We build garden machines for several retail chains, and they all want a robotic lawn mower for ordinary family gardens: boundary wire, its own dock, no gardening skill needed. Plan for 20,000 a year. Each chain wants its own accent colour on the machine, without changes to the big parts. It should keep up to 800 m² short in a 12-hour day, on slopes up to 20 degrees. It cuts a 180 mm swath, and the owner sets the height anywhere from 30 to 50 mm. It should run 45 minutes on a charge at its rated 75 W.

Keep it within 550 mm long, 410 wide and 250 high, and under 9 kg so one person can carry it. It lives outdoors from spring to autumn, so IPX4. Children and pets will be around. Anyone must be able to stop it by hand from above, it must stop by itself when lifted or tipped, and the blades must be still within 2 seconds. It has to pass EN 50636-2-107. It also has to notice when it bumps into a tree or a toy.

The dock exists already and won't change. It gives 29.4 V at 2 A through two contacts, 78 mm apart and centred 131 mm above the lawn, and needs an opening 132 mm wide and 23 mm high in the nose. We mould plastics, press sheet metal and assemble here. Around us are suppliers for die casting, machining, rubber, springs, tube work, thermoforming, extrusion, fasteners, powder coating, electronics and motors, so pick what fits.

The designer's answer:

**What the lawn asks**

- **Climbing.** At the 9 kg limit, on 20 degrees, with rolling drag on grass taken as 0.15 of the load, the force is 88.3 × (0.342 + 0.15 × 0.94) = 43 N. On two wheels of 90 mm radius that is 1.9 Nm each.
- **Area.** At 45 rpm the mower runs 0.42 m/s and sweeps 0.42 × 0.18 × 2,700 s = about 205 m² in 45 minutes. With up to 2 h of charging, five such runs fit in 12 hours: about 1,030 m², or 1.3 times the lawn before overlap.
- **Energy.** 75 W for 45 minutes is 56 Wh. Six 2.2 Ah cells hold 49 Wh and fail; seven hold 25.9 × 2.2 = 57 Wh, but worn to 80% only 46 Wh, or about 36 minutes. So I take seven 3 Ah cells of the same size: 25.9 × 3 = 78 Wh new and 62 Wh worn to 80%, or 50 minutes. They are rated for 10 A, against 7.6 A at the motors' peak.
- **Blades.** I take 3,000 rpm, which gives 28 m/s at the tip.

**Layout: wheels behind, blades in the middle**

| Choice | Taken | Alternative | Why it loses |
|---|---|---|---|
| Drive | two driven rear wheels, one front caster | four driven wheels | two more gearmotors add 1.3 kg: 8.8 kg before their wheels |
| Cutter | disc with three swinging blades | rigid steel bar | a bar of 180 × 40 × 2 mm stores about 15 J and can't fold; one of these blades carries about 1 J |
| Cutting height | cutter slides in a fixed body | raise the body on its wheels | three wheel mounts would have to move together, and the dock contacts would change height |
| Bump sensing | switches behind a soft strip | floating outer shell | the cover could no longer close the body, so a second large lid is needed |

The blade circle stays 95 mm inside the flank and 172 mm behind the nose. The carrying grip is behind the axle, 76 mm from the blade circle.

**Wheel drives that spare the gearbox**

Each wheel has a 42 mm gearmotor, 100:1, rated 2.2 Nm with a 4 Nm peak, against the 1.9 Nm needed. The motors lie end to end across the tub.

A separate wheel shaft runs in two 6901 bearings, 10 mm apart between centres. The tread's middle is 10 mm outside the outer one. With about 25 N on a wheel, the outer bearing carries 50 N and the inner 25 N. A side push of 12 N at the spikes adds 12 × 90 / 10 = 108 N to each: at most 158 N, against a static rating of about 1.5 kN. A cross pin in the motor shaft slides into a slot in the wheel shaft, so torque passes but no end load, and the wheel's weight stays on the two bearings. At 4 Nm, bearing near its tips at 8 mm radius, the pin takes 4,000 / 16 = 250 N a side. With a 4 mm arm its bending stress is about 380 MPa, so it is a hardened dowel.

Three rows of 24 spikes give the grip.

**Cutter and height screw**

The 57 mm brushless motor gives 47 W: 0.15 Nm at 3,000 rpm, with a 0.3 Nm peak. It drives the disc directly. Each blade weighs about 4.1 g with its centre at 67.5 mm, so it pulls 0.0041 × 0.0675 × 314² = 27 N on its pivot. A guard ring of 48 pegs surrounds the tips and reaches 5 mm below the blades. The tips have 13 mm or more of room, except at the three pegs in front. These stand further in, 9 mm from the tips and 5 mm behind the caster's swing. Without them a gap of about 51 mm would let a child's hand or foot through; with them no gap between pegs is over 10 mm.

Motor cup and guard ride together on one M8 screw, turned by a hex key from below. Range is 25 to 55 mm in 24 turns. The screw lifts 76 mm off the disc's axis, so the guide must not jam. With gritty friction of 0.3 it has to be longer than 2 × 0.3 × 76 = 46 mm. The full bore is 61.8 mm long and stays filled at both ends of travel. With 0.3 mm of play a side the disc tilts about 0.6 degrees. Both end stops are on the screw, so the key's force stays between the screw, its nut and the guard's 2.5 mm roof over that nut.

**Stopping it**

- **By hand.** A 92 × 41 mm button floats on two springs and bottoms at about 8 N. A magnet at each end works its own sensor through the closed deck.
- **When lifted.** A spring pushes the caster out by 6 mm and a magnet leaves its sensor. The spring gives 0.46 N/mm × 15 mm = 7 N. Lifted by the tail, the mower keeps its caster loaded, and tilt can't trip below the 20 degrees it must climb, when the wheels hang 286 × 0.342 = 98 mm up. Before release the rear needs lift sensing of its own, which must also notice one wheel leaving the lawn alone. To be worked out: how each axle block can sink a few millimetres when its wheel hangs free, taking gearmotor and seal along, on a spring that yields to the least load a wheel carries on a slope.
- **Tilt, or a hand in the grip.** These act on the same latch on the main board. It cuts the motor supply and shorts all three motors without the controller.
- **Bump.** Two tape switches lie behind the strip, which touches them only by a bead along each.

**Keeping water out**

Cover and tub meet on a 3.5 mm sponge cord squeezed by 1.1 mm. Lip seals guard the wheel shafts, caster stem and cutter shaft. A bellows closes the gap round the cutter, and one unbroken film covers keys and lamps.

**Pieces and processes at 20,000 a year**

| Family | Material | Process, and what it asks |
|---|---|---|
| Cover, stop button, cheeks, wheel faces | ASA, for sunlight | injection moulding; draft, and leaning shut-offs at steps. A thermoformed cover would lack its ten screw bosses and rim wall |
| Tub, guard | PP-GF30 | injection moulding; slides form the tub's side collars |
| Wheels, axle blocks, motor cup, disc, contact carrier | PA6-GF30 | injection moulding; the axle blocks' bearing seats are bored afterwards |
| Guide housing | acetal | injection moulding, then bored parallel |
| Treads; bumper strip, caster tyre | TPU; TPE | injection moulding; the tyre over its PP core |
| Hub caps | PP | injection moulding, snap fingers |
| Bellows | EPDM | rubber moulding |
| Blades | 420 stainless | stamped, hardened, ground |
| Motor plates, battery strap, grip electrode; caster fork | galvanised steel; DC01, zinc plated | stamped |
| Charge flaps | C260 brass, nickel plated | stamped and bent |
| Wheel shafts, disc hub | 303 stainless | turned, with flats milled |
| Height screw, blade screws, caster stem and axle | 304 stainless | cold headed |
| Axle gaskets, battery pads; key film | foam; PET | die cut |
| Keys; light pipes | silicone; PC | rubber moulding; injection moulding |
| Stop, caster and flap springs | hard-drawn stainless | coiled wire |
| Main, key and sensor boards | FR4 | placed and reflowed |

Bought: motors, battery pack, bearings, seals, tape switches, pick-up coils, main switch, vent, magnets, hinge rods, connectors and standard fasteners. Accent colour sits in the bumper strip and hub caps only.

**Dock and wiring**

Two sprung brass flaps stand about 14 mm behind the nose's face at their middles and give about 8 mm at contact height. Their leads and those of the tapes end in M8 plugs with three and four pins, so they can't be swapped. Power leads run mainly along the left and signals along the right. The cutter's leads have a loop for 30 mm of travel.

**Assembly and service**

1. Fit caster bearings, height screw, bellows and guide to the tub.
2. Lower in the cutter, then screw the guard to it from below.
3. Add the wheel drives, caster, battery and boards.
4. Build up the cover, close it with six screws, then plug in the dock contacts and fix them with two more.
5. Fit wheels, then disc and blades.

Blades change from below with one screw each. A wheel comes off after its cap and one nut.

**Check against the brief**

| Target | Verdict |
|---|---|
| 550 × 410 × 250 mm | met: 492 × 373 × 220, over rivet heads and stop button |
| Under 9 kg | to be tested; estimate 7.5 kg |
| 180 mm swath | met: 2 × (55 + 35) |
| 30 to 50 mm height | met: 25 to 55 |
| 20 degree slope | torque met, 2.2 against 1.9 Nm; grip to be tested |
| 800 m² in 12 hours | to be tested; overlap and turns may cost 22% of the 1,030 m², so the steering pattern must be worked out |
| 45 minutes at 75 W | to be tested; 78 Wh / 75 W = 62 minutes from a new pack, 50 from one worn to 80% |
| Blades still in 2 s | to be tested; 0.12 kg taken at 65 mm radius stops in about 1.1 s at 0.15 Nm, motor's rotor not counted, nor that a shorted motor brakes less as it slows: both to be worked out |
| Stops by hand, lifted or tipped | missed: lifted at the tail without the grip, it can run on up to 20 degrees of tilt; the rest to be tested |
| Notices bumps | to be tested |
| Boundary wire | to be tested; two pick-up coils in the nose, 132 mm apart |
| IPX4, EN 50636-2-107 | to be tested, the standard only once the rear has its lift sensing |
| Dock | missed by under 0.2 mm: the 132 × 23 mm opening at 131 mm is under 0.1 mm a side tighter at its inner ends and must be drawn larger; whether its 10 mm corner radii suit the dock is a question for you; flaps 78 mm apart |
| Accent colour | met: strip and caps |
| 20,000 a year | not shown; cycle times, mould cavities and cost to be worked out, first for the 120,000 treads |

Trade-off I accept:

- The 3 Ah cells cost more than 2.2 Ah ones.

Open before release:

- The bumper has no stroke beyond the give of strip and skirt. A bump carries ½ × 7.5 × 0.42² = 0.7 J; if they give 3 mm, the mean force is about 220 N. How far the strip must give to spare a child is to be worked out, and its section deepened to suit.
- Climbing 20 degrees, the caster may carry only about 11 N against its 7 N spring, so false lift stops are possible. It needs a softer spring or more weight forward.
- There is no mechanical brake, so the mower may creep on a steep bank. At 20 degrees and the 9 kg limit each wheel must hold about 1.4 Nm; if the shorted gearmotors can't, they need a brake.
- The guard's three front pegs stand closer to the blade tips than the others, 9 mm instead of 13. The foot test must start there; if it fails, caster and pegs have to move forward.

The model doesn't have the lift sensing at the rear or the larger dock opening yet.

design.py (build123d, millimetres) builds the pieces and their assembly, and ends with product, the parts list, where each made piece names the folder of its shop programs. Its other words: bodies: what moves as one, the first standing still; joins: how the copies of a body hold; joints: a tree, each at 0 in the pose drawn; holds_by: the pair that keeps a setting, or hand, or load; lifted: off the floor for this move; stops: copies that meet at the end of a range; couples: gears, screws, belts and cables; rolls: how it runs on the floor; springs: their two ends; cables: drawn only; order: each copy with the way it comes from, and how far; show: about six seconds of the product at work; along: threaded on before the wire is fixed; limbs: a latch, tab or flap that bends as part of its piece; yearly: how many are made in a year; spec: the ratings, loads, sizes and flows of such a product; drives: what moves each axis; tools: tool points with their payload. Part 1 of 3:

FILE: design.py
"""Robotic lawn mower, 180 mm cut. x runs rearward from the drive axle, y to the mower's right, z up from the lawn."""

import functools
import math

from build123d import *


# ---- Axes
AXLE_Z = 90
DISC_X = -135
CUT_HEIGHT, CUT_LOW, CUT_HIGH = 38, 25, 55
CASTER_X, TRAIL, CASTER_R = -313, 27, 40
CASTER_DROP = 6  # a spring pushes the stem out when the caster carries no load
WALL = 3
DRAFT = 0.6
SHUT_OFF = 3.5  # the lean of an edge along which one half of a mould shuts on the other
COVE, THIN_COVE, RIB_COVE = 1.5, 1, 0.8  # inside corners of mouldings: between walls, between thin walls, at the root of a rib

# ---- Cover: plan of the skirt, and lengthwise profiles (x, z) with the radius of their crown
NOSE_X, HALF, NOSE_R, CORNER_R = -397, 185, 340, 105
SKIRT_Z, FOOT_Z = 59, 39
HULL = [(FOOT_Z, 3), (101, 4.55), (107, 9), (150, 11)]  # height, inset from the plan
HULL_INSIDE = [(FOOT_Z - WALL, 5.7), (99.5, 7.3), (105.5, 11.9), (149, 14)]
HULL_TOP = (215, 60, 17, 50)  # height, inset at the sides and at the nose, corner radius
TOP_CROWN, TOP = 550, [(-410, 157), (-332, 181), (-222, 203), (-106, 211.5), (-51, 211), (8, 204), (46, 195.5), (83, 182.5), (110, 170)]
BEVEL_CROWN, BEVEL = 350, [(-410, 168), (-309, 193.5), (-222, 208), (-148, 214), (-90, 215)]
SHOULDER_CROWN, SHOULDER = 2000, [(-410, 153), (-337, 173.5), (-290, 180), (-220, 185), (-130, 188), (-50, 188)]
FENDER_CROWN, FENDER = 730, [(-230, 200), (-125, 210), (-66, 212.5), (-7, 210), (38, 204.5), (70, 199)]
VALLEY_Y, VALLEY_BLEND, VALLEY = 131, 1.2, [(-240, 178), (-152, 190.5), (-100, 194), (-58, 194), (-15, 190.5), (38, 182.5), (80, 174)]
HOOD = [(-405, 58), (-309, 118), (-150, 123), (-138, 123)]  # plans (x, y) of the right half
MOAT_DEEP, MOAT = 4, [(-408, 76), (-364, 95), (-290, 146), (-274, 146), (-297, 129), (-70, 130)]
DISH, DISH_FLOOR = [(-329, 64), (-195, 49)], [(-360, 166), (-330, 175), (-270, 191), (-222, 203), (-130, 225)]
GROOVE = [(-171, 72, 3), (-106, 69.5), (110, 69), (110, 85), (-158, 85, 6)]
GROOVE_FLOOR = [(-190, 202), (-140, 196), (-106, 192.5), (-62, 190.5), (0, 185.5), (59, 177.5), (120, 167)]
CORNER_DECK, DECK_FLOOR = [(46, 135), (51, 99, 12), (94, 66), (125, 66), (125, 135)], [(20, 181), (50, 175.5), (92, 165), (140, 149)]
FENDER_END = [(38.5, 100), (36.5, 133), (33.5, 137), (26, 210)]
ARCH_R, ARCH_FLARE = 117, 0.9  # the arch is a cone about the axle
SCOOP = [(-192, 172, 90), (-279, 168, 190)]  # front edge of the scoop in each flank
TAIL_ROUND = 8
DIMPLE_R, DIMPLE_TILT = 19, 18
DIMPLES = [(46.5, 0, 195.5, 35, 5.3), (51, 40, 192.5, 27, 3.5), (51, -40, 192.5, 27, 3.5)]  # middle, half length, depth
DIMPLE_BLEND = 5
BLENDS = {  # radius: the middles of the creases that it rounds, on the right half
    5: [(-205, 151, 180), (-182, 167, 159), (-91, 162, 194), (-169, 176, 107), (-233, 175, 128), (92, 0, 173), (85, 106, 167)],
    2.5: [(-50, 112, 200), (12, 67, 199), (-230, 119, 187), (-215, 132, 181), (-41, 138, 199), (-333, 0, 181), (-385, 0, 166), (-158, 102, 200),
          (-281, 147, 176), (-45, 88, 204), (-168, 78, 203), (-142, 68, 206)],
    1.2: [(-43, 85, 189), (-51, 112, 194), (-230, 121, 177), (-220, 130, 177), (-170, 170, 111), (11, 0, 204), (-327, 120, 172), (-345, 99, 169)],
    2: [(-329, 0, 175), (-392, 0, 101), (-326, 118, 168)],
}
FINE_CREASES = [(7, 0, 200), (-125, 167, 137)]  # round the key panel, and where the arch leaves the flank
ROOF_COVES = [(-382, 0, 164), (-336, 143, 166), (-38, 139, 196), (-50, 109, 197), (-48, 90, 200), (-110, 0, 208), (-61, 0, 208), (13, 65, 196),
              (-209, 134, 178), (-230, 116, 185), (83, 104, 165), (-21, 58, 202), (-155, 100, 197), (-277, 140, 173), (76, 77, 172), (-133, 126, 189)]  # inside
RIM_COVES = {COVE: [(-51, 114, 191), (-273, 70, 187), (-327, 121, 168)], THIN_COVE: [(-51, 110, 191)]}  # at and beside the rim wall's root
SLOT_Z, SLOT_LONG, SLOT_HIGH = 131, 132, 23  # the dock's contacts enter here
STRIP_TOP, STRIP_END = 100, -121.5
TAPE_Z, TAPE_WIDE, TAPE_THICK, TAPE_BEAD = (66.5, 91), 14, 1, (0.5, 4)  # the strip rests only on two tape switches, by a bead (high, wide) along each
STRIP_FACE = [(SKIRT_Z, 0.3), (TAPE_Z[0], 0), (STRIP_TOP, 1)]  # height, inset: a wall meets it first over the lower tape
TAPE_LEAD, TAPE_PLUG_HOLE = (70, 79), 8  # y, z and diameter of the hole for the tapes' tails
RIVET_X, RIVET_Z, RIVET_TURN, RIVET_D = -133, 76.5, 42, 5

# ---- Deck
PANEL_X, PANEL_Z, PANEL_TILT, PANEL_LONG, PANEL_WIDE, FILM = -21, 203.5, 8, 57, 110, 0.2
KEY_X, KEY_PITCH, KEY_D = -6.3, 39, 17
LAMP_X, LAMP_PITCH, LAMP_D, LAMP_SEAT = -23.6, 19.5, 4, 198
STOP_X, STOP_LONG, STOP_WIDE, STOP_HIGH, STOP_CROWN, STOP_TRAVEL = -85.5, 41, 92, 22.3, 350, 4
CHANNEL_W, CHANNEL_Z, CHEEK_LONG = 41.6, 193.5, 41
CHEEK_CHAMFER = 1.2  # under each end wall, clear of the channel's rounded corner
STOP_TAB, STOP_FOOT, PIPE_COLLAR = 4.5, (15, 8), (3, 1.5)  # the foot: half its length, height
POST_Y, POST_TOP, SPRING_FITTED, SPRING_FREE, SPRING_D, SPRING_WIRE = 25, 209, 22, 30, 10, 0.7
SPRUE_AT, SPRUE_TOP = (STOP_X - 12, 0), 212  # the sprue's stub stands under the button
CHEEK_SCREW_Y, STOP_MAGNET_Y = 57, 37
SEAL_DEEP = 0.8  # recess for an O-ring of 1 mm cord
ELECTRODES = [(43, 189), (53.5, 186)]  # x, seat of the head
ELECTRODE_GRIP = 6
KEY_BOARD_Z, KEY_SHOULDER = 186, 9  # top of the key board
KEY_SKIRT = (12.3, 13.8)  # inner and outer radius
KEY_LUG, KEY_LUG_HIGH = (-1.5, 1.5, 13.4, 15), 11  # keeps each key from turning
KEY_BOARD_SCREWS = [(x, s * y) for x, y in ((-55, 44), (-3, 19.5)) for s in (-1, 1)]

# ---- Rim and tub
RIM_Z, RIM_FRONT, RIM_REAR, RIM_HALF, RIM_R = 155, -333.5, 92, 113, 24
RIM_DEEP, CORD_D, CORD_SQUEEZE = 4, 3.5, 1.1  # channel and sponge cord
FLOOR_Z, TUB_DRAFT, TUB_INSET = 84, 2.2, 3.5
REAR_TAB, SIDE_TABS, TAB_Y, NOSE_TAB, NOSE_EAR = 56, (-274, -135), 120.5, (-344, 80), 7
BULGE_Z, BULGE_R = 55, 28.5
RECESS_Z, GRIP, GRIP_DRAFT = 110, (31, 66, 64.5), 10
TUB_BLEND, GRIP_BLEND = 3, 2
FLOOR_BLENDS = {  # round the grip and the caster's bay; the side recesses; the tunnel and the gearboxes
    2: [(31, 0, 84), (-278, 0, 84)], 1.2: [(-168, 82, 84)],
    COVE: [(-28, 0, 84), (28, 0, 84), (0, 75, 61), (-44, 68, 84), (36, 68, 84)],
}
COLLAR_ROOTS = [(0, 108, 119), (0, 105, 61), (-29, 106, 88), (29, 107, 101), (29, 105, 75), (0, 108, 116), (0, 105, 64), (-26, 106, 90), (26, 107, 101), (26, 105, 75)]
TUB_COVES = [(-184, 0, 87), (-91, 48, 87), (68, 0, 87), (-275, 0, 87), (-325, 0, 103)]  # inside, round the well, the screw's pocket, the grip and the bay
BOSS_ROOTS = [(-237, 73, 87), (-195, 0, 87), (-137, 59, 87), (-78, 4, 87), (70, 35, 87), (-300, 25, 103), (-91, 94, 113), (46, 50, 113)]
CASTER_BAY_R, CASTER_BAY_Z = 39, 100
COIL_AT, COIL_D, COIL_Z = (-314, 66), 14, 75
WELL_R, WELL_Z, GUIDE_SCREW_R, GUIDE_EAR = 46, 112, 56, 6
HEIGHT_SCREW_AT, POCKET_Z, JOURNAL_Z = (-76, 48), 109, 118
COLLAR, COLLAR_Y, COLLAR_SCREW = 58, 120, 27.5
COLLAR_STOP = (15, 23.5, 25.5, 2.4)  # ribs that the axle block is screwed down on: offset, from, to, thickness
TOWER_Z, TOWER_TOP, TOWER_D = 90, 127.5, 29  # round the caster's seal and bearings
TOWER_ROOF, TOWER_HOLE = 2, 9  # the lifted caster hangs on this roof by its clip
PORT_Z, PORT_HOLES = 125, {"charge": (-55, 10.2), "tape": (55, 10.2), "vent": (-28, 12)}  # y and diameter of the holes in the nose
SWITCH_Z, SWITCH_D, SWITCH_DEEP = 98, 16, 22  # in the left end of the grip, well behind the blades
SENSE_PLATE, SENSE_THICK, SENSE_SCREWS = (35, 80, 42), 0.8, [(74, -35), (74, 35)]  # front, rear, half width; it senses a hand in the grip through its roof
PACK_X, PACK, STRAP_SCREW_Y, PAD, PAD_SQUEEZE, PAD_Y = -233, (68, 132, 20), 73, 3, 0.9, 50
MAIN_BOARD_Z, SENSOR_BOARD_Z, BOARD, BOARD_R, BOARD_HOLE = 128, 142.5, 1.6, 2, 3.2
MAIN_BOARD_SCREWS = [(x, s * y) for x, y in ((-88, 94), (49, 50)) for s in (-1, 1)]
SENSOR_BOARD_SCREWS = [(-297, -25), (-297, 25)]
BOARDS = {"main": (-94, 58, 100), "key": (-93, 9, 52), "sensor": (-322, -284, 42)}  # front, rear, half width
PLUGS = {  # where each lead meets its board
    "main": {"battery": (-84, -74), "switch": (-64, -90), "charge": (-84, -50), "phases": (-84, -18), "halls": (-84, 18), "nose": (-84, 72),
             "deck": (40, 70), "left": (50, -24), "right": (50, 24), "grip": (52, 61)},
    "key": {"main": (-40, 26), "rain": (-36, -26)},
    "sensor": {"main": (-290, 0), "left": (-314, -35), "right": (-314, 35), "tape": (-302, 14)},
}

# ---- Wheel drives, sizes along the axle from the middle of the mower
GASKET, GASKET_SQUEEZE = 3, 1
BLOCK_Y, BLOCK, BLOCK_LONG = 122, 68, 37
PLATE, PLATE_R, PLATE_THICK, PLATE_SCREW = 46, 5, 2, 18
GEAR_D, GEAR_LONG, GEAR_PCD, GEAR_BOSS, GEAR_SHAFT = 42, 50, 35, 25, 22
BEARING_6901, SEAL_12 = (12, 24, 6, 15.8), (12, 25, 7)  # bore, outside, width, inner ring
BEARINGS_Y, SEAL_Y = (134, 144), 152
SHAFT_Y, SHAFT_HEAD_D, SHAFT_FLATS, SHAFT_SHOULDER = 125.5, 20, 9, (15.5, 0.6)
DRIVE_PIN_Y, DRIVE_PIN_LONG, DRIVE_SLOT = 128.5, 18, (3.2, 5.5)  # a pin through the motor's shaft slides into a slot (wide, deep) in the wheel shaft
PIN_D, SEAL_TRACK, WHEEL_SPACER = 3, 11.95, (12.2, 16, 4)  # the bearings slip over the track
HUB_Y, HUB_LONG, SHAFT_END = 161, 10, 182
MOTOR_SHAFT_D, CIRCLIP_GROOVE, CLIP_GROOVE = 8, (11.5, 1.1), (7, 0.95)  # grooves to DIN 471 and DIN 6799

# ---- Wheels, sizes from their inner face
WHEEL_Y, WHEEL_R, SPIKES, SPIKE_ROOT_R = 129, 90, 24, 73
TREAD_WIDE, DRUM_R, DRUM_KEYS, DRUM_FLANGE = 18.7, 67.5, 6, (3.5, 2)
WHEEL_WALL, WEB_COVE, TREAD_STRETCH = 4, 1.6, 1.3
TREAD_REBATE, FACE_LIP_R = (69, 2), 70  # radius and depth: the face's lip lies flush in it and keeps the treads on
WHEEL_WIDE = 3 * TREAD_WIDE
WEB_Z, FACE_Z, FACE_R, FACE_SCREW_R = 34.5, 45, 61.4, 42
FACE_PAD, FACE_STUB = 1, (20.8, 2.6)  # the face stands on three pads, so that its sprue's stub (radius, diameter) ends in the air
CAP_Z, CAP_D, CAP_GAP = 54.5, 43, 0.6  # the gap takes the vestige of the cap's gate
CAP_HOLE, CAP_COLLAR, CAP_BEAD, CAP_FINGER = 32, 8, -8.6, (7, 12.5)  # four fingers catch behind the face's collar

# ---- Cutter
BLADE, BLADE_HOLES, BLADE_HOLE_D, BLADE_BEVEL, PIVOT_R, BLADE_PLAY = (45, 18, 0.8), 25, 5.2, 20, 55, 0.3
DISC_R, DISC_DISH = 65, 11
DISC_Z = CUT_HEIGHT + BLADE[2] + BLADE_PLAY
HUB_Z = DISC_Z + DISC_DISH + WALL
CUTTER_HUB, HUB_FLATS, HUB_PIN_Z = (20, 16, 13, 14.5), 10, 8.5  # diameter, length, pilot, stud; a spring pin goes through hub and shaft
GUARD_Z = CUT_HEIGHT + 24.5
GUARD_R, GUARD_DEEP, PEG_R, FRONT_PEG_R, PEGS, PEG_LONG = 111, 17.5, 107, 103, 48, 12
GUARD_SCREW_R, NUT_Z, NUT_LONG, NUT_ROOF = 24.5, 16.2, 8, 2.5
CUP_R, CUP_FLOOR, CUP_HIGH, CUP_LIP = 34, 17.5, 102.5, 3.5  # a true cylinder in a bored guide, so that the play is the same at every height
CUTTER_D, CUTTER_LONG, CUTTER_PCD, CUTTER_SHAFT = 57, 55, 38, 24
BELLOWS_FLANGE, BELLOWS_GRIP = 1.5, 1.2
GUIDE_Z, GUIDE_LEAD_IN = WELL_Z + BELLOWS_GRIP, 2
GUIDE_SLEEVE, GUIDE_PLAY, OVERRUN = 26, 0.3, 1  # the mouldings would meet only this far past the height screw's stops
HEIGHT_SCREW_Z, HEIGHT_PITCH, HEIGHT_PLAY = 60, 1.25, 0.3
MARK_R, MARK_WIDE, MARK_DEEP, MARK_LONG, MARK_TURN = 11, 1.6, 0.4, 9, 28  # arrow, plus and minus round the height key's hole
PLUS_AT, MINUS_AT = (12.5, -25), (-12, 18)

# ---- Caster
FORK_Z, FORK_THICK, FORK_INSIDE, FORK_CROWN, FORK_EYE = 84, 2, 45, (-24, 12), 12
CASTER_WIDE, CASTER_AXLE_D, STEM_TAIL, CORE_RIB = 33, 8, 8, 1
BEARING_608, SEAL_8 = (8, 22, 7, 12.5), (8, 22, 7)
CASTER_BEARINGS_Z, STEM_TOP = (97.5, 118), 136.5  # a 6901 and a 608, both above the seal
CASTER_SPRING = (0.8, 11.7, 10, 25)  # wire, outside, fitted and free length: 7 N on the lawn, where the caster carries 11 N or more up to a slope of 20 degrees
CASTER_CLIP_Z = TOWER_TOP + CASTER_DROP

# ---- Charging contacts
ROD_X, ROD_Z, ROD_D, CARRIER_HALF, CARRIER_Z = -365, 112, 3, 72.5, 104
FLAP_Y, FLAP_WIDE, FLAP_THICK, FLAP_FACE, FLAP_SPAN, FLAP_SWING = 39, 58, 0.8, -5.8, (-7.5, 34), 25
FLAP_R, ROD_PLAY, FLAP_EAR = 2, 0.2, (7, 2.8, 5)  # the ear reaches behind, under and over the rod
FLAP_TAB = (2, 4.8, 13)  # on each ear: from, to, top; tab 2.8 x 0.8 to DIN 46244
COIL_WIRE, COIL_R, COIL_TURNS, COIL_PITCH, COIL_LEG, COIL_LEANS, COIL_PRELOAD = 0.8, 2.3, 8, 1, 18, (7.5, 9.5), -40

# ---- Thread-forming screws: pilot hole, boss, clearance hole
LARGE, SMALL = (2.8, 7.4, 4), (2.3, 6.2, 3.3)
PRESS = 0.08  # a seat in plastic is so much under the size of what is pressed in
NUT_M8, NUT_M4, THIN_NUT_M8 = (8, 13, 6.8), (4, 7, 3.2), (8, 13, 4)  # ISO 4032 and ISO 4035: thread, across flats, height


def slope(degrees):
    return math.tan(math.radians(degrees))


def polar(r, degrees, about=(0, 0)):
    return about[0] + r * math.cos(math.radians(degrees)), about[1] + r * math.sin(math.radians(degrees))


def between(levels, z):
    """The value at the height z, on straight lines through levels (height, value)."""
    (z0, a), (z1, b) = next(pair for pair in zip(levels, levels[1:]) if z <= pair[1][0])
    return a + (b - a) * (z - z0) / (z1 - z0)


def mirrored(half):
    return half + [(x, -y, *more) for x, y, *more in reversed(half)]


def both(shape):
    return [shape, shape.mirror(Plane.XZ)]


def rect(x0, x1, y0, y1, r=0):
    return [(x0, y0, r), (x1, y0, r), (x1, y1, r), (x0, y1, r)]


def square(size, r=0):
    return rect(-size / 2, size / 2, -size / 2, size / 2, r)


def cross(long, wide):
    a, b = long / 2, wide / 2
    return [(a, -b), (a, b), (b, b), (b, a), (-b, a), (-b, b), (-a, b), (-a, -b), (-b, -b), (-b, -a), (b, -a), (b, -b)]


def corners(a, b=None):
    return [(i * a, j * (b or a)) for i in (-1, 1) for j in (-1, 1)]


def outline(points, z=0, grow=0):
    """The closed wire through corners (x, y) or (x, y, radius), with every side moved outward by grow."""
    pts = [Vector(p[0], p[1], z) for p in points]
    way = math.copysign(1, sum(a.X * b.Y - b.X * a.Y for a, b in zip(pts, pts[1:] + pts[:1])))
    runs = []
    for a, b, c, given in zip(pts[-1:] + pts, pts, pts[1:] + pts[:1], points):
        u, v = (b - a).normalized(), (c - b).normalized()
        m, n = Vector(u.Y, -u.X) * way, Vector(v.Y, -v.X) * way
        tip, turn = b + (m + n) * (grow / (1 + m.dot(n))), math.acos(u.dot(v))
        if len(given) > 2 and given[2]:
            r = max(given[2] + grow * math.copysign(1, u.cross(v).Z) * way, 0.3)
            back = r * math.tan(turn / 2)
            runs.append([tip - u * back, tip + (v - u).normalized() * (r / math.cos(turn / 2) - r), tip + v * back])
        else:
            runs.append([tip])
    edges = []
    for run, after in zip(runs, runs[1:] + runs[:1]):
        edges += [Edge.make_three_point_arc(*run)] if len(run) == 3 else []
        edges.append(Edge.make_line(run[-1], after[0]))
    return Wire(edges)


def prism(points, z0, z1, draft=0.0, grow=0.0, at=None):
    """An outline from z0 to z1 that narrows upward by draft; its sizes hold at the height at, or at z0."""
    return Solid.make_loft([outline(points, z, grow - (z - (z0 if at is None else at)) * slope(draft)) for z in (z0, z1)], ruled=True)


def section(points):
    """A sketch of (radius, z) corners, or (radius, z, fillet), to revolve about z."""
    return Plane.XZ * Face(outline(points))


def peg(at, d, z0, z1, draft=DRAFT):
    """A round boss or hole that is d across at its free end z1, and widens toward its root z0."""
    root = d / 2 + abs(z1 - z0) * slope(draft)
    plane = Plane((*at[:2], z0), x_dir=(1, 0, 0), z_dir=(0, 0, z1 - z0))
    return Solid.make_cone(root, d / 2, abs(z1 - z0), plane) if draft else Solid.make_cylinder(d / 2, abs(z1 - z0), plane)


def footed(at, d, z0, z1):
    """A peg that rises from the flat floor at z0, with its root rounded."""
    root = d / 2 + (z1 - z0) * slope(DRAFT)
    return Pos(*at) * Solid.revolve(section([(0, z0 - 1), (root + 2 * COVE, z0 - 0.4), (root, z0, COVE), (d / 2, z1), (0, z1)]), 360, Axis.Z)


def hole(at, d, z0, z1):
    return peg(at, d, z0, z1, 0)


def pilot(at, screw, z0, z1):
    """A thread-forming screw's hole, with its mouth at z1."""
    return peg(at, screw[0] - 2 * abs(z1 - z0) * slope(DRAFT), z1, z0)


def boss(at, screw, z0, z1, step=0):
    """A cored boss for a thread-forming screw, with its mouth at z1; a tall one is a clearance hole for the first step."""
    way = math.copysign(1, z1 - z0)
    mouth = z1 - way * step
    lead = Solid.make_cone(screw[0] / 2, screw[0] / 2 + 0.5, 0.5, Plane((*at, mouth - way * 0.4), z_dir=(0, 0, way)))
    return peg(at, screw[1], z0, z1).cut(pilot(at, screw, z0 - way, mouth), peg(at, screw[2], z1 + way, mouth) if step else lead)


def rib(a, b, z0, z1, thick=1.6):
    """A rib from a to b in plan, thick at its free edge z1."""
    a, b = Vector(*a), Vector(*b)
    side = (b - a).normalized().cross(Vector(0, 0, thick / 2))
    return prism([tuple(p)[:2] for p in (a + side, b + side, b - side, a - side)], z0, z1, math.copysign(DRAFT, z1 - z0), at=z1)


def under(profile, crown=0, drop=0.0):
    """All that lies under a lengthwise profile (x, z), crowned across with that radius."""
    sections = []
    for y in (-220, 0, 220) if crown else (-220, 220):
        top = Edge.make_spline([Vector(x, y, z - drop - (y * y / 2 / crown if crown else 0)) for x, z in profile])
        a, b = top @ 0, top @ 1
        sections.append(Wire([top, *Wire.make_polygon([b, b - Vector(0, 0, 250), a - Vector(0, 0, 250), a], close=False).edges()]))
    return Solid.make_loft(sections) if crown else Solid.extrude(Face(sections[0]), (0, 440, 0))


def across(points, half=220):
    """A side outline (x, z) drawn across the mower."""
    return Solid.extrude(section(points).translate((0, -half, 0)), (0, 2 * half, 0))


# ---------------------------------------------------------------- Cover

RIM = mirrored([(RIM_FRONT, 94, 16), (-310, RIM_HALF, 16), (RIM_REAR, RIM_HALF, RIM_R)])
RIM_SCREWS = [(x, s * TAB_Y) for x in SIDE_TABS for s in (-1, 1)] + [(NOSE_TAB[0], s * NOSE_TAB[1]) for s in (-1, 1)]
PANEL = Pos(PANEL_X, 0, PANEL_Z) * Rot(0, PANEL_TILT, 0)
KEYS, LAMPS = ([(x, k * pitch) for k in (-1, 0, 1)] for x, pitch in ((KEY_X, KEY_PITCH), (LAMP_X, LAMP_PITCH)))
TONGUE_Z = RIM_Z - RIM_DEEP + CORD_D - CORD_SQUEEZE


def corner_centre(side, nose, r):
    """The middle of the skirt's right corner, and the angle at which it leaves the nose."""
    turn = math.asin((HALF - side - r) / (NOSE_R - nose - r))
    return NOSE_X + NOSE_R - (NOSE_R - nose - r) * math.cos(turn), HALF - side - r, turn


def skirt_line(z, side, nose=None, r=None, end=130):
    nose, r = (side, CORNER_R - side) if nose is None else (nose, r)
    cx, cy, turn = corner_centre(side, nose, r)
    right, left = ([Vector(cx - r * math.cos(a), s * (cy + r * math.sin(a)), z) for a in (turn, turn / 2 + math.pi / 4, math.pi / 2)] for s in (1, -1))
    tail = [left[2], (end, left[2].Y, z), (end, right[2].Y, z), right[2]]
    return Wire([Edge.make_three_point_arc(*right[::-1]), Edge.make_three_point_arc(right[0], (NOSE_X + nose, 0, z), left[0]),
                 Edge.make_three_point_arc(*left), *Wire.make_polygon(tail, close=False).edges()])


def hull(levels, end=130):
    return Solid.make_loft([skirt_line(*level, end=end) for level in levels], ruled=True)


def rivet_places():
    """On the strip's face, z pointing out."""
    inset = between(STRIP_FACE, RIVET_Z)
    x, y = polar(CORNER_R - inset, 90 + RIVET_TURN, corner_centre(0, 0, CORNER_R))
    spots = [(RIVET_X, HALF - inset, 90), (x, y, 90 + RIVET_TURN)]
    return [Plane((x, s * y, RIVET_Z), x_dir=(0, 0, 1), z_dir=(*polar(1, s * turn), 0)) for x, y, turn in spots for s in (-1, 1)]


def arch(w):
    def line(y):
        r = ARCH_R + ARCH_FLARE * (HALF - abs(y)) - w * math.hypot(1, ARCH_FLARE)
        a, b, c = (Vector(x, y, z) for x, z in (polar(r, turn, (0, AXLE_Z)) for turn in (178, 135, 90)))
        low = a + Vector(-slope(2), 0, -1) * (a.Z - FOOT_Z + 1 + w)
        return Wire([Edge.make_three_point_arc(a, b, c), *Wire.make_polygon([c, (130, y, c.Z), (130, y, low.Z), low, a], close=False).edges()])

    return Solid.make_loft([line(y) for y in (-HALF - w, -100, 100, HALF + w)], ruled=True)


def dimple(x, y, z, half, deep, w):
    tip = DIMPLE_R - 2.2 * deep + w
    arc = Edge.make_three_point_arc((-1.8 * half, 0, tip), (0, 0, DIMPLE_R + w), (1.8 * half, 0, tip))
    face = Face(Wire([arc, *Wire.make_polygon([arc @ 1, (1.8 * half, 0, 0), (-1.8 * half, 0, 0), arc @ 0], close=False).edges()]))
    return Pos(x, y, z) * Rot(0, DIMPLE_TILT, 0) * Pos(0, 0, DIMPLE_R - deep) * Solid.revolve(face, 360, Axis.X)


def fender_plan(w):
    return prism(mirrored([(-225, FENDER_END[-1][1])] + FENDER_END[::-1]), 30, 220, SHUT_OFF, grow=w, at=186)


def cover_skin(w):
    """The cover's outer body, or with a wall w the room inside it; both run on downward past its edges."""
    with BuildPart() as spine:  # hood, rails and deck
        add(prism(mirrored(HOOD), 140, 230, 14, grow=-w, at=180) & under(BEVEL, BEVEL_CROWN, w))
        add(prism(mirrored([(-186, 78), (-147, RIM_HALF), (RIM_REAR, RIM_HALF, RIM_R)]), FOOT_Z + 0.5 - w, 225, 1, grow=-w, at=RIM_Z))
        add(under(TOP, TOP_CROWN, w), mode=Mode.INTERSECT)
    with BuildPart() as shoulders:
        add(under(SHOULDER, SHOULDER_CROWN, w))
        add(prism(mirrored(MOAT), 145, 200, -20, grow=w, at=174) - under(SHOULDER, SHOULDER_CROWN, w + MOAT_DEEP), mode=Mode.SUBTRACT)
        add(spine.part)
        z, side, nose, r = HULL_TOP
        add(hull((HULL_INSIDE if w else HULL) + [(z, side + 1.3 * w, nose + w, r - w)]), mode=Mode.INTERSECT)
        scoop = Solid.make_loft([outline([(x - w, y - w), (x - 32 - w, y + 20 - w), (-45, y + 20), (-45, y - 6 - w)], z) for x, y, z in SCOOP], ruled=True)
        ledge = Solid.extrude(Plane.YZ.offset(-330) * Face(outline([(195, 96 - w), (150, 122 - w), (150, 200), (195, 200)])), (290, 0, 0))
        add(both(scoop & ledge), mode=Mode.SUBTRACT)
    with BuildPart() as fenders:
        add(under(FENDER, FENDER_CROWN, w))
        valley = prism(rect(-235, 75, -VALLEY_Y, VALLEY_Y), 172, 220, -35, grow=1.2 * w, at=189) - under(VALLEY, 0, w)
        add(valley if w else valley.fillet(VALLEY_BLEND, creases(valley.edges(), [(-80, 134, 194)])), mode=Mode.SUBTRACT)
        add(fender_plan(w), mode=Mode.INTERSECT)
        add(arch(w), mode=Mode.INTERSECT)
    with BuildPart() as skin:
        add(shoulders.part)
        add(fenders.part)
        add(prism(mirrored([(*p, 5) for p in DISH]), 165, 213, -35, grow=1.2 * w, at=175) - under(DISH_FLOOR, TOP_CROWN, w), mode=Mode.SUBTRACT)
        add(both(prism(GROOVE, 165, 220, -12, grow=w, at=190) - under(GROOVE_FLOOR, 0, w)), mode=Mode.SUBTRACT)
        add(both(prism(CORNER_DECK, 150, 205, -20, grow=w, at=174) - under(DECK_FLOOR, 0, w)), mode=Mode.SUBTRACT)
        add([dimple(*d, w) for d in DIMPLES], mode=Mode.SUBTRACT)
        tail = [(RIM_REAR + 2, 167 - w), (RIM_REAR - 3 - w / 2, 179.5 - w, TAIL_ROUND), (RIM_REAR - 22, 192 - w), (RIM_REAR + 2, 200)]
        add(across(tail, 75), mode=Mode.SUBTRACT)
        add(PANEL * prism(rect(-PANEL_LONG / 2, PANEL_LONG / 2, -PANEL_WIDE / 2, PANEL_WIDE / 2, 3), -w, 10, -35, grow=1.2 * w, at=0), mode=Mode.SUBTRACT)
        channel = prism(rect(STOP_X - CHANNEL_W / 2, STOP_X + CHANNEL_W / 2, -76, 76), CHANNEL_Z - w, 220, -1, grow=w)
        add(channel.fillet(COVE + w / 2, channel.faces().sort_by(Axis.Z)[0].edges().filter_by(lambda edge: edge.length > 100)), mode=Mode.SUBTRACT)
    return skin.part


def creases(edges, middles, paired=True):
    """The edges nearest to these middles, and to their mirror images."""
    places = [(edge, edge @ 0.5) for edge in edges]
    found = [min(places, key=lambda place: (place[1] - Vector(middle)).length)[0] for middle in (mirrored(middles) if paired else middles)]
    return list(dict.fromkeys(found))


def roots(builder, z):
    """The edges round all that stands on the flat face at the height z."""
    return [edge for face in builder.faces().filter_by(Plane.XY).filter_by_position(Axis.Z, z - 0.01, z + 0.01) for wire in face.inner_wires() for edge in wire.edges()]


@functools.cache
def cover_outside():
    with BuildPart() as body:
        add(cover_skin(0))
        for radius, middles in BLENDS.items():
            fillet(creases(body.edges(), middles), radius)
        fillet(body.edges().filter_by(lambda edge: edge.is_closed), DIMPLE_BLEND)
        fillet(creases(body.edges(), FINE_CREASES), RIB_COVE)
        add(both(peg((STOP_X, POST_Y), 7.4, CHANNEL_Z - 1, POST_TOP) - peg((STOP_X, POST_Y), 3.8, POST_TOP + 1, CHANNEL_Z)))  # centre the button's springs
        add(peg(SPRUE_AT, 4.4, CHANNEL_Z - 1, SPRUE_TOP))
        tab = prism(rect(REAR_TAB - 9, REAR_TAB + 9, 108, 126), FOOT_Z + 1, RIM_Z + WALL, DRAFT, at=RIM_Z)
        gusset = Plane.YZ * Face(outline([(108, RIM_Z + 1), (125.5, RIM_Z + 1), (125.5, RIM_Z + 5), (111.5, RIM_Z + 15), (108, RIM_Z + 15)]))
        for x in (REAR_TAB - 7.5, REAR_TAB + 7.5):
            tab += Solid.extrude(gusset.translate((x - 2, 0, 0)), (4, 0, 0)) & rib((x, 100), (x, 130), RIM_Z, RIM_Z + 20)
        add(both(tab))
        add([peg((x, 0), 7.6, z + 9, z) + hole((x, 0), 6.4, z - SEAL_DEEP, z + 1) for x, z in ELECTRODES], mode=Mode.SUBTRACT)
        add(both(hole((STOP_X, CHEEK_SCREW_Y), 5.4, CHANNEL_Z - SEAL_DEEP, CHANNEL_Z + 1)), mode=Mode.SUBTRACT)
    return body.part


@functools.cache
def cover_room():
    """All that is open from below."""
    with BuildPart() as rim_wall:
        add(prism(RIM, TONGUE_Z, 215, -DRAFT, grow=0.2))
        add(prism(RIM, TONGUE_Z - 1, 221, DRAFT, grow=-2.2), mode=Mode.SUBTRACT)
    with BuildPart() as root:  # where the rim wall meets the hood's bevel
        stretch = prism(rect(-300, -149, 100, 120), 170, 214)
        add([stretch - under(BEVEL, BEVEL_CROWN, WALL - 0.1), stretch & rim_wall.part])
        fillet(creases(root.edges(), [(-225, 114, 186), (-225, 110, 187)], paired=False), THIN_COVE)
    with BuildPart() as room:
        add(cover_skin(WALL))
        fillet(creases(room.edges(), ROOF_COVES), COVE)
        add(prism(rect(-420, 130, -200, 200), 20, SKIRT_Z))
        add(prism(rect(-100, 130, -150, 150), 21, TONGUE_Z))
        add(both(prism(rect(40, 75, RIM_HALF + 0.4, 140), 150, RIM_Z)))
        add(rim_wall.part, mode=Mode.SUBTRACT)
        for radius, middles in RIM_COVES.items():
            fillet(creases(room.edges(), middles), radius)
        add(both(root.part), mode=Mode.SUBTRACT)
        add([boss(at, LARGE, 205, RIM_Z, 17 if at[0] == SIDE_TABS[1] else 0) for at in RIM_SCREWS], mode=Mode.SUBTRACT)
        ties = [((x, TAB_Y - 2.5), (x, RIM_HALF - 1.5)) for x in SIDE_TABS] + [((NOSE_TAB[0] + 2.5, NOSE_TAB[1]), (RIM_FRONT + 1.5, NOSE_TAB[1]))]
        add([half for a, b in ties for half in both(rib(a, b, 205, RIM_Z + 1, 1.4))], mode=Mode.SUBTRACT)
        add([boss(at, SMALL, 215, KEY_BOARD_Z) for at in KEY_BOARD_SCREWS], mode=Mode.SUBTRACT)
        add([peg(at, 2 * KEY_SKIRT[1] + 0.4, 206, KEY_BOARD_Z + KEY_SHOULDER) - peg(at, 2 * KEY_SKIRT[0], KEY_BOARD_Z, 207) for at in KEYS], mode=Mode.SUBTRACT)
        add([Pos(*at, KEY_BOARD_Z) * prism(rect(*KEY_LUG), 0, KEY_LUG_HIGH + 0.4, DRAFT, grow=0.1) for at in KEYS])
        add([peg(at, 7.5, 205, LAMP_SEAT) for at in LAMPS], mode=Mode.SUBTRACT)
        add([peg((x, 0), 11.5, 195, z - ELECTRODE_GRIP) for x, z in ELECTRODES], mode=Mode.SUBTRACT)
        add([peg(at, KEY_D + 0.6, 190, 210) for at in KEYS] + [hole(at, LAMP_D, 190, 210) for at in LAMPS])
        add([hole((x, 0), 4.3, 170, 200) for x, z in ELECTRODES])
        add([hole((REAR_TAB, s * TAB_Y), LARGE[2], 150, 165) for s in (-1, 1)] + [hole((STOP_X, s * CHEEK_SCREW_Y), SMALL[2], 185, 196) for s in (-1, 1)])
    return room.part


def cover_side_holes(reach=5):
    """Open to the front: the dock's slot, and the hole for the tape switches' tails."""
    front = Plane((NOSE_X + 26, 0, 0), x_dir=(0, 1, 0), z_dir=(-1, 0, 0))
    slot = front * prism(rect(-SLOT_LONG / 2, SLOT_LONG / 2, -SLOT_Z - SLOT_HIGH / 2, -SLOT_Z + SLOT_HIGH / 2, 10), 0, 26 + reach, -1, at=10)
    return [slot, front * hole((TAPE_LEAD[0], -TAPE_LEAD[1]), TAPE_PLUG_HOLE, 0, 26 + reach)]


def rivet_holes():
    return [place * hole((0, 0), RIVET_D, -10, 5) for place in rivet_places()]


def make_cover():
    with BuildPart() as cover:
        add(cover_outside())
        add(cover_room(), mode=Mode.SUBTRACT)
        add(cover_side_holes() + rivet_holes(), mode=Mode.SUBTRACT)
    return cover.part


def strip_room(end=140):
    """Behind the strip: only its two beads reach the tape switches."""
    high, wide = TAPE_BEAD
    beads = [(z + dz, rise) for z in TAPE_Z for dz, rise in ((-wide / 2, 0), (-wide / 8, high), (wide / 8, high), (wide / 2, 0))]
    return hull([(z, between(HULL, z) - TAPE_THICK - high + rise) for z, rise in [(SKIRT_Z, 0), *beads, (STRIP_TOP, 0)]], end)


def past_strip():
    """All that lies behind the strip's ends."""
    return prism(rect(STRIP_END, 150, -250, 250), SKIRT_Z - 1, STRIP_TOP + 1, -SHUT_OFF, at=TAPE_Z[0])


def strip_band():
    with BuildPart() as strip:
        add(hull(STRIP_FACE))
        add(strip_room(), mode=Mode.SUBTRACT)
        add(past_strip(), mode=Mode.SUBTRACT)
    return strip.part


def make_bumper_strip():
    with BuildPart() as strip:
        add(strip_band())
        add(rivet_holes(), mode=Mode.SUBTRACT)
    return strip.part


# ---------------------------------------------------------------- Deck


def button_skin(w):
    top = STOP_HIGH - w
    arc = Edge.make_three_point_arc(*[(-30, y, top - y * y / 2 / STOP_CROWN) for y in (-60, 0, 60)])
    crown = Face(Wire([arc, *Wire.make_polygon([arc @ 1, (-30, 60, -9), (-30, -60, -9), arc @ 0], close=False).edges()]))
    return prism(rect(-STOP_LONG / 2, STOP_LONG / 2, -STOP_WIDE / 2, STOP_WIDE / 2, 3 + w / 4), -w, 30, 0.8, grow=-w, at=0) & Solid.extrude(crown, (60, 0, 0))


@functools.cache
def button_outside():
    with BuildPart() as body:
        add(button_skin(0))
        fillet(body.faces().sort_by(Axis.Z)[-1].edges(), 1.5)
        add(both(prism(rect(-STOP_FOOT[0] - 1, STOP_FOOT[0] + 1, STOP_WIDE / 2 - 1, STOP_WIDE / 2 + STOP_TAB), 0, 2, 1)))  # held down by the cheeks
    return body.part


def button_reliefs():
    """Under the long walls, on both sides of the feet."""
    half, high = STOP_FOOT
    return [prism(rect(s * half, s * 60, -90, 90), -1, high, SHUT_OFF, at=0) for s in (-1, 1)]


def make_stop_button():
    """Floats on two springs. Its long walls are too short to wedge in the channel, so it rocks freely on its feet: wherever it is pressed, a magnet sinks by half the travel or more."""
    with BuildPart() as button:
        add(button_outside())
        room = button_skin(2).solid()
        add(room.fillet(0.8, room.faces().sort_by(Axis.Z)[-1].edges()), mode=Mode.SUBTRACT)
        add(button_reliefs(), mode=Mode.SUBTRACT)
        add(both(peg((0, POST_Y), 10.6, STOP_HIGH - 1.9, SPRING_FITTED - STOP_TRAVEL) - hole((0, POST_Y), 8.2, 0, 25)))  # spring seats
        magnet = (0, STOP_MAGNET_Y)  # one at each end, so that a press on either end stops the mower
        add(both(peg(magnet, 8.4, STOP_HIGH - 3.1, 0.5) - hole(magnet, 6.1, 0, 3.5) - peg(magnet, 5.2, 0, STOP_HIGH)))
    return button.part


CHEEK_INNER = STOP_WIDE / 2 + 0.35 - CHEEK_SCREW_Y


def cheek_skin(w):
    side = outline([(CHEEK_INNER - 0.1, -4), (12.6, -4), (8.8, 14.5, 2.5 + w / 2), (CHEEK_INNER + 0.2, 16.5)], grow=-w)
    return Solid.extrude(Plane.YZ.offset(-30) * Face(side), (60, 0, 0)) & prism(square(CHEEK_LONG), -w, 20, DRAFT, grow=-w, at=0)


def cheek_window():
    """In the inner wall, for the button's tab."""
    return prism(rect(-STOP_FOOT[0] - 2.5, STOP_FOOT[0] + 2.5, -40, -6), -1, STOP_TRAVEL + 2, SHUT_OFF)


def make_button_cheek():
    with BuildPart() as cap:
        add(cheek_skin(0))
        chamfer(cap.faces().sort_by(Axis.Z)[0].edges().filter_by(lambda edge: edge.length < CHEEK_LONG - 1), CHEEK_CHAMFER)
        room = cheek_skin(2).solid()
        add(room.fillet(RIB_COVE, room.edges().filter_by(lambda edge: edge.center().Z > 0)), mode=Mode.SUBTRACT)
        add(boss((0, 0), SMALL, 14.2, 0))
        add(cheek_window(), mode=Mode.SUBTRACT)
        add(prism(rect(-9, 9, 7, 14), -1, 4, 1), mode=Mode.SUBTRACT)  # drain
    return cap.part


def make_stop_spring():
    with BuildPart() as spring:
        with BuildSketch():
            Circle(SPRING_D / 2)
            Circle(SPRING_D / 2 - SPRING_WIRE, mode=Mode.SUBTRACT)
        extrude(amount=SPRING_FITTED)
    return spring.part


FILM_OUTLINE = rect(0.5 - PANEL_LONG / 2, PANEL_LONG / 2 - 0.5, 0.5 - PANEL_WIDE / 2, PANEL_WIDE / 2 - 0.5, 3)


def make_key_panel():
    """One unbroken film that seals the deck: the keys are pressed through it and the lamps shine through it."""
    with BuildPart() as film:
        extrude(Face(outline(FILM_OUTLINE)), FILM, dir=(0, 0, 1))
    return film.part


def make_key():
    """A silicone cup that backs the film, and whose stem presses a tact switch."""
    r, shoulder, (inner, outer) = KEY_D / 2, KEY_SHOULDER - 1.1, KEY_SKIRT
    lip = [(inner + 0.75, KEY_SHOULDER + 0.4), (inner + 0.3, KEY_SHOULDER + 0.3), (outer - 0.7, shoulder)]  # folds by a quarter of its height
    with BuildPart() as key:
        revolve(section([(inner + 0.1, 0), (outer + 0.1, 0), (outer, shoulder), *lip, (r, shoulder), (r - 0.3, 20), (0, 20), (0, 5.15), (2, 5.15), (2.2, 13),
                         (6.5, 13), (6.7, shoulder - 0.7), (inner, shoulder - 0.7)]), Axis.Z)
        split(bisect_by=Plane(Pos(-KEY_X, 0, -KEY_BOARD_Z) * PANEL), keep=Keep.BOTTOM)
        fillet(key.faces().sort_by(Axis.Z)[-1].edges(), 0.6)
        add(prism(rect(*KEY_LUG), 0, KEY_LUG_HIGH, DRAFT))
    return key.part


def make_light_pipe():
    r, (collar, high) = LAMP_D / 2 - 0.04, PIPE_COLLAR
    with BuildPart() as pipe:
        revolve(section([(0, -10), (1.6, -10), (1.8, -high), (collar, -high), (collar - 0.02, 0), (r, 0), (r, 3), (r - 0.1, 5.5, 0.4), (0, 5.5)]), Axis.Z)
    return pipe.part


# ---------------------------------------------------------------- Tub

GUIDE_SCREWS = [polar(GUIDE_SCREW_R, a, (DISC_X, 0)) for a in range(0, 360, 90)]
STRAP_Z = FLOOR_Z + WALL + PACK[2] + PAD - PAD_SQUEEZE
TAB_Z = RIM_Z - 3.5
SIDES = [Plane((0, 0, AXLE_Z), x_dir=(-s, 0, 0), z_dir=(0, s, 0)) for s in (-1, 1)]  # left and right: z runs out along the axle, y up
GRIP_X, SENSE_Z = (GRIP[0] + GRIP[1]) / 2, RECESS_Z + WALL
SWITCH = Pos(GRIP_X, (SWITCH_Z - FLOOR_Z) * slope(GRIP_DRAFT) - GRIP[2], SWITCH_Z) * Rot(-90 - GRIP_DRAFT, 0, 0)
PORTS = {name: Pos(RIM_FRONT + TUB_INSET + (RIM_Z - PORT_Z) * slope(TUB_DRAFT), y, PORT_Z) * Rot(0, -90 - TUB_DRAFT, 0) for name, (y, d) in PORT_HOLES.items()}


def tapered(low, high, grow):
    """A block between two outlines, each (corners, z)."""
    return Solid.make_loft([outline(points, z, grow) for points, z in (low, high)], ruled=True)


def eased(block, end, r):
    """With the edges of its lowest (0) or highest (-1) face rounded."""
    return block.fillet(r, block.faces().sort_by(Axis.Z)[end].edges())


def tub_skin(w):
    with BuildPart() as skin:
        add(prism(RIM, FLOOR_Z + w, RIM_Z + w, -TUB_DRAFT, grow=-TUB_INSET - w, at=RIM_Z))
        fillet(skin.edges().group_by(Axis.Z)[0], 4.5 - w)
        recess = tapered((rect(-282, -20, 81, 130, 8), FLOOR_Z - 4), (rect(-267, -20, 87, 130, 8), RECESS_Z + w), w)
        add(both(eased(recess, -1, TUB_BLEND + w)), mode=Mode.SUBTRACT)
        if w:
            fillet(creases(skin.edges(), [(-150, 80, FLOOR_Z + w), (-150, 105, RECESS_Z + w)]), COVE - 0.1)
        gearbox = tapered((rect(-40, 38, 77.5, 104.5, 4 + w / 3), BULGE_Z + w), (rect(-90, 61, 57, 106.5, 4 + w / 3), RECESS_Z + 7), -w)
        add(both(eased(gearbox, 0, COVE if w else TUB_BLEND)))
        add(SIDES[0] * hole((0, 0), 2 * (BULGE_R - w), -82, 82))  # round the motors
        x0, x1, half = GRIP
        add(eased(prism(rect(x0, x1, -half, half, 7), FLOOR_Z - 2, RECESS_Z + w, GRIP_DRAFT, grow=w, at=FLOOR_Z), -1, GRIP_BLEND + w), mode=Mode.SUBTRACT)
        bay = [(CASTER_X - 40, -CASTER_BAY_R), (CASTER_X + 35, -CASTER_BAY_R, 32), (CASTER_X + 35, CASTER_BAY_R, 32), (CASTER_X - 40, CASTER_BAY_R)]
        add(eased(prism(bay, FLOOR_Z - 2, CASTER_BAY_Z + w, 8, grow=w, at=FLOOR_Z), -1, COVE + w), mode=Mode.SUBTRACT)
        add(peg((DISC_X, 0), 2 * (WELL_R + w), FLOOR_Z - 1, WELL_Z), mode=Mode.SUBTRACT)
        add(eased(peg(HEIGHT_SCREW_AT, 23 + 2 * w, FLOOR_Z - 1, POCKET_Z + w), -1, THIN_COVE + w), mode=Mode.SUBTRACT)
    return skin.part

def tub_collar():
    """Round each gearmotor, with the bosses for the axle block."""
    with BuildPart() as collar:
        add(prism(square(COLLAR), 103.5, COLLAR_Y, 1, at=COLLAR_Y))
        add([peg(at, LARGE[1], 103.5, COLLAR_Y, 1) for at in corners(COLLAR_SCREW)])
        add(prism(square(COLLAR - 5.4), 100, 125, -1, at=COLLAR_Y) - [peg(at, LARGE[1], 99, COLLAR_Y + 5, 1) for at in corners(COLLAR_SCREW)], mode=Mode.SUBTRACT)
        add([pilot(at, LARGE, 105, COLLAR_Y) for at in corners(COLLAR_SCREW)], mode=Mode.SUBTRACT)
    return collar.part


def collar_stops():
    """Two ribs on each of the collar's walls, flared where they meet it."""
    (offset, near, far, thick), wall = COLLAR_STOP, COLLAR / 2 - 3
    flared = prism(mirrored([(near, thick / 2), (wall, thick / 2, RIB_COVE), (wall + 0.8, thick / 2 + 2)]), 103.5, BLOCK_Y, DRAFT, at=BLOCK_Y)
    stop = flared - prism(rect(far, 40, -9, 9), COLLAR_Y - 1, BLOCK_Y + 1, -DRAFT, at=BLOCK_Y)  # clear of the gasket
    return [Rot(0, 0, turn) * Pos(0, s * offset) * stop for turn in range(0, 360, 90) for s in (-1, 1)]


def tower_bore():
    """Steps down from below, with a shoulder for the seal and for each bearing, to a roof that clears the upper one's inner ring."""
    (low, high), seal_top, roof = CASTER_BEARINGS_Z, TOWER_Z + SEAL_12[2], TOWER_TOP - TOWER_ROOF
    seal, lower, upper = ((part[1] - PRESS) / 2 for part in (SEAL_12, BEARING_6901, BEARING_608))
    return turned([(0, TOWER_Z), (seal + 0.4, TOWER_Z), (seal, TOWER_Z + 0.8), (seal, seal_top), (lower + 0.2, seal_top), (lower, low), (lower, low + BEARING_6901[2]),
                   (upper + 0.25, low + BEARING_6901[2]), (upper, high), (upper, high + BEARING_608[2]), (9.5, high + BEARING_608[2]), (9.4, roof),
                   (TOWER_HOLE / 2 + 0.1, roof), (TOWER_HOLE / 2, TOWER_TOP), (0, TOWER_TOP)])


@functools.cache
def tub_outside():
    caster, floor = (CASTER_X, 0), RIM_Z - RIM_DEEP - WALL
    with BuildPart() as body:
        add(tub_skin(0))
        for radius, middles in FLOOR_BLENDS.items():
            fillet(creases(body.edges(), middles), radius)
        add(Solid.make_loft([outline(RIM, z, grow) for z, grow in ((floor - 0.6, -5), (floor + 0.4, 2.8), (RIM_Z, 2.9))], ruled=True))
        add(both(eased(peg(COIL_AT, COIL_D + 5, FLOOR_Z + 2, COIL_Z - WALL, 4), 0, GRIP_BLEND)))
        fillet(creases(body.edges(), [(RIM_REAR - TUB_INSET, 0, floor), (COIL_AT[0], COIL_AT[1] + COIL_D / 2, FLOOR_Z)]), COVE)
        for x in (*SIDE_TABS, REAR_TAB):
            add(both(prism(rect(x - 9, x + 9, 114.5, 126, 0), TAB_Z, RIM_Z, -1)))
            add([half for dx in (-7.5, 7.5) for half in both(rib((x + dx, 108), (x + dx, 125.5), TAB_Z + 0.5, TAB_Z - 6))])
        add(both(peg((REAR_TAB, TAB_Y), LARGE[1], TAB_Z + 0.5, TAB_Z - 11)))
        add(both(prism(rect(NOSE_TAB[0] - NOSE_EAR, RIM_FRONT - 1.5, NOSE_TAB[1] - NOSE_EAR, NOSE_TAB[1] + NOSE_EAR), TAB_Z, RIM_Z, -1)))
        add([hole(at, LARGE[2], 140, RIM_Z) for at in RIM_SCREWS] + both(pilot((REAR_TAB, TAB_Y), LARGE, 139, RIM_Z)), mode=Mode.SUBTRACT)
        add(peg(caster, TOWER_D, CASTER_BAY_Z + 1, TOWER_Z))
        add([rib((CASTER_X + dx, -38), (CASTER_X + dx, 38), CASTER_BAY_Z + 1, TOWER_Z + 2) for dx in (-7, 7)])
        add(Pos(*caster) * tower_bore(), mode=Mode.SUBTRACT)
        add(hole(HEIGHT_SCREW_AT, 8.25, 100, JOURNAL_Z - 2), mode=Mode.SUBTRACT)
        add([side * tub_collar() for side in SIDES])
        fillet(creases(body.edges(), COLLAR_ROOTS), THIN_COVE)
        add([side * stop for stop in collar_stops() for side in SIDES])
    return body.part


@functools.cache
def tub_room():
    """All that is open from above."""
    caster, low = (CASTER_X, 0), FLOOR_Z + 1
    with BuildPart() as room:
        add(tub_skin(WALL))
        fillet(creases(room.edges(), TUB_COVES, paired=False), COVE)
        channel = prism(RIM, RIM_Z - RIM_DEEP, RIM_Z + 2, -1, grow=0.8) - prism(RIM, RIM_Z - RIM_DEEP - 1, RIM_Z + 3, 1, grow=-3.6)
        add(eased(channel.solid(), 0, THIN_COVE))
        add(both(hole(COIL_AT, COIL_D - 0.4, COIL_Z, COIL_Z + 6) + peg(COIL_AT, COIL_D + 0.4, FLOOR_Z + 5, COIL_Z + 6, 1)))
        add([footed(caster, 27.6, CASTER_BAY_Z + WALL, TOWER_TOP), footed(HEIGHT_SCREW_AT, 15, POCKET_Z + WALL, JOURNAL_Z)], mode=Mode.SUBTRACT)
        add(Pos(*HEIGHT_SCREW_AT, JOURNAL_Z) * turned([(0, -2), (5.2, -2), (5.2, -0.7), (5.2 + slope(SEAL_LEAD_IN), 0.3), (0, 0.3)]))  # the O-ring's seat, with its lead-in
        add([boss(at, LARGE, low, GUIDE_Z, 8) for at in GUIDE_SCREWS] + both(boss((PACK_X, STRAP_SCREW_Y), LARGE, low, STRAP_Z, 5)), mode=Mode.SUBTRACT)
        add([boss(at, SMALL, RECESS_Z + 1, MAIN_BOARD_Z) for at in MAIN_BOARD_SCREWS], mode=Mode.SUBTRACT)
        add([boss(at, SMALL, CASTER_BAY_Z + 2, SENSOR_BOARD_Z, 18) for at in SENSOR_BOARD_SCREWS], mode=Mode.SUBTRACT)
        add([boss(at, LARGE, low, SENSE_Z, 4) for at in SENSE_SCREWS], mode=Mode.SUBTRACT)
        ribs = [rib(polar(WELL_R + 2, a, (DISC_X, 0)), polar(GUIDE_SCREW_R - 2.4, a, (DISC_X, 0)), low, WELL_Z - 3) for a in range(0, 360, 90)]
        ribs += [half for s in (-1, 1) for half in both(rib((PACK_X + s * (PACK[0] / 2 + 1.2), 44), (PACK_X + s * (PACK[0] / 2 + 1.2), 64), low, low + 12))]
        ribs += both(rib((PACK_X - 20, PACK[1] / 2 + 1.2), (PACK_X + 20, PACK[1] / 2 + 1.2), low, low + 10))
        ribs += both(rib((-52, 22), (-38, 22), low, MAIN_BOARD_Z)) + both(rib((-89, 32), (-83, 32), low, MAIN_BOARD_Z))  # under the main board
        ribs += [half for x in (-215, -110) for half in both(rib((x, 99), (x, 107), RECESS_Z + 1, RIM_Z - 8))]
        ribs += both(rib((-24, 45), (24, 45), 60, AXLE_Z - 8) - SIDES[0] * hole((0, 0), GEAR_D + 0.6, -60, 60))  # cradles
        add(ribs, mode=Mode.SUBTRACT)
        fillet(creases(room.edges(), BOSS_ROOTS), RIB_COVE)
    return room.part


def tub_side_holes(reach=5):
    """Each with the way that it is open to: the gearmotors, the nose's two sockets and its vent."""
    tools = [(side * hole((0, 0), GEAR_D + 3, 98, COLLAR_Y + reach), side.z_dir) for side in SIDES]
    way = (-1, 0, 0)
    return tools + [(Plane(PORTS[name].position, z_dir=way) * hole((0, 0), d, -5, reach), way) for name, (y, d) in PORT_HOLES.items()]


def make_tub():
    with BuildPart() as tub:
        add(tub_outside())
        add(tub_room(), mode=Mode.SUBTRACT)
        add([tool for tool, way in tub_side_holes()], mode=Mode.SUBTRACT)
        add(SWITCH * hole((0, 0), SWITCH_D, -WALL - 1, 1), mode=Mode.SUBTRACT)
    return tub.part


STRAP = rect(-8, 8, -STRAP_SCREW_Y - 6, STRAP_SCREW_Y + 6, 3)
STRAP_THICK, PAD_OUTLINE = 2, square(16, 2)


def make_battery_strap():
    with BuildPart() as strap:
        extrude(Face(outline(STRAP)), STRAP_THICK, dir=(0, 0, 1))
        with GridLocations(0, 2 * STRAP_SCREW_Y, 1, 2):
            Hole(LARGE[2] / 2)
    return strap.part


def make_battery_pad():
    with BuildPart() as pad:
        extrude(Face(outline(PAD_OUTLINE)), PAD, dir=(0, 0, 1))
    return pad.part


SENSE_OUTLINE = rect(*SENSE_PLATE[:2], -SENSE_PLATE[2], SENSE_PLATE[2], 3)


def make_grip_electrode():
    with BuildPart() as plate:
        extrude(Face(outline(SENSE_OUTLINE)), SENSE_THICK, dir=(0, 0, 1))
        with Locations(SENSE_SCREWS):
            Hole(LARGE[2] / 2)
    return plate.part


def bare_board(name, screws):
    x0, x1, half = BOARDS[name]
    with BuildPart() as board:
        extrude(Face(outline(rect(x0, x1, -half, half, BOARD_R))), BOARD, dir=(0, 0, 1))
        with Locations(screws):
            Hole(BOARD_HOLE / 2)
    return board.part


def make_main_board():
    return bare_board("main", MAIN_BOARD_SCREWS)


def make_key_board():
    return bare_board("key", KEY_BOARD_SCREWS)


def make_sensor_board():
    return bare_board("sensor", SENSOR_BOARD_SCREWS)


# ---------------------------------------------------------------- Wheel drives


BLOCK_SEAT, BLOCK_SHOULDER = BEARING_6901[1] - PRESS, (BEARINGS_Y[0] + BEARING_6901[2] - BLOCK_Y, BEARINGS_Y[1] - BLOCK_Y)


def make_axle_block():
    seat, seal, (inner, outer) = BLOCK_SEAT / 2, SEAL_12[1] / 2, BLOCK_SHOULDER
    with BuildPart() as block:
        add(prism(square(BLOCK, 5), 0, WALL, 1))
        add(prism(square(PLATE + 6.4, 8), 1, 9, 1))
        add(peg((0, 0), 30, 8, BLOCK_LONG))
        fillet(roots(block, WALL) + roots(block, 9), COVE)
        add([peg(at, SMALL[1], 8, 14) for at in corners(PLATE_SCREW)])
        for a in range(0, 360, 90):
            add(Rot(0, 0, a) * (across([(13, 8), (25, 8), (25, 10), (14, 27), (13, 27)], 2) & rib((0, 0), (30, 0), 5, 30)))
        add(eased(prism(square(PLATE + 0.6, 5), 0, 6, 1), -1, COVE), mode=Mode.SUBTRACT)
        add([peg(at, SMALL[1], 7, PLATE_THICK) for at in corners(PLATE_SCREW)])
        add([pilot(at, SMALL, 11.5, PLATE_THICK) for at in corners(PLATE_SCREW)] + [hole(at, LARGE[2], 0, WALL) for at in corners(COLLAR_SCREW)], mode=Mode.SUBTRACT)
        revolve(section([(0, 5), (seat + 0.4, 5), (seat + 0.3, inner - 7), (seat, inner - 6), (seat, inner), (10.8, inner), (10.9, outer), (seat, outer),
                         (seat, outer + 6), (seat + 0.2, SEAL_Y - BLOCK_Y), (seal, SEAL_Y - BLOCK_Y), (seal, BLOCK_LONG - 0.7), (seal + 0.3, BLOCK_LONG),
                         (0, BLOCK_LONG)]), Axis.Z, mode=Mode.SUBTRACT)
    return block.part


GASKET_OUTLINES = square(BLOCK, 5), square(PLATE + 6, 8)
PLATE_HOLES = [((0, 0), GEAR_BOSS + 0.2)] + [(polar(GEAR_PCD / 2, a), 4.4) for a in range(0, 360, 90)] + [(at, SMALL[2]) for at in corners(PLATE_SCREW)]


def make_axle_gasket():
    with BuildPart() as gasket:
        extrude(Face(outline(GASKET_OUTLINES[0]), [outline(GASKET_OUTLINES[1])]), GASKET, dir=(0, 0, 1))
        with Locations(corners(COLLAR_SCREW)):
            Hole(LARGE[2] / 2)
    return gasket.part


def make_motor_plate():
    with BuildPart() as plate:
        with BuildSketch():
            RectangleRounded(PLATE, PLATE, PLATE_R)
            for at, d in PLATE_HOLES:
                with Locations(at):
                    Circle(d / 2, mode=Mode.SUBTRACT)
        extrude(amount=PLATE_THICK)
    return plate.part


SHAFT_HEAD, SHAFT_LONG, SHAFT_BORE = BEARINGS_Y[0] - SHAFT_Y, SHAFT_END - SHAFT_Y, BLOCK_Y + GEAR_SHAFT + 1.5 - SHAFT_Y
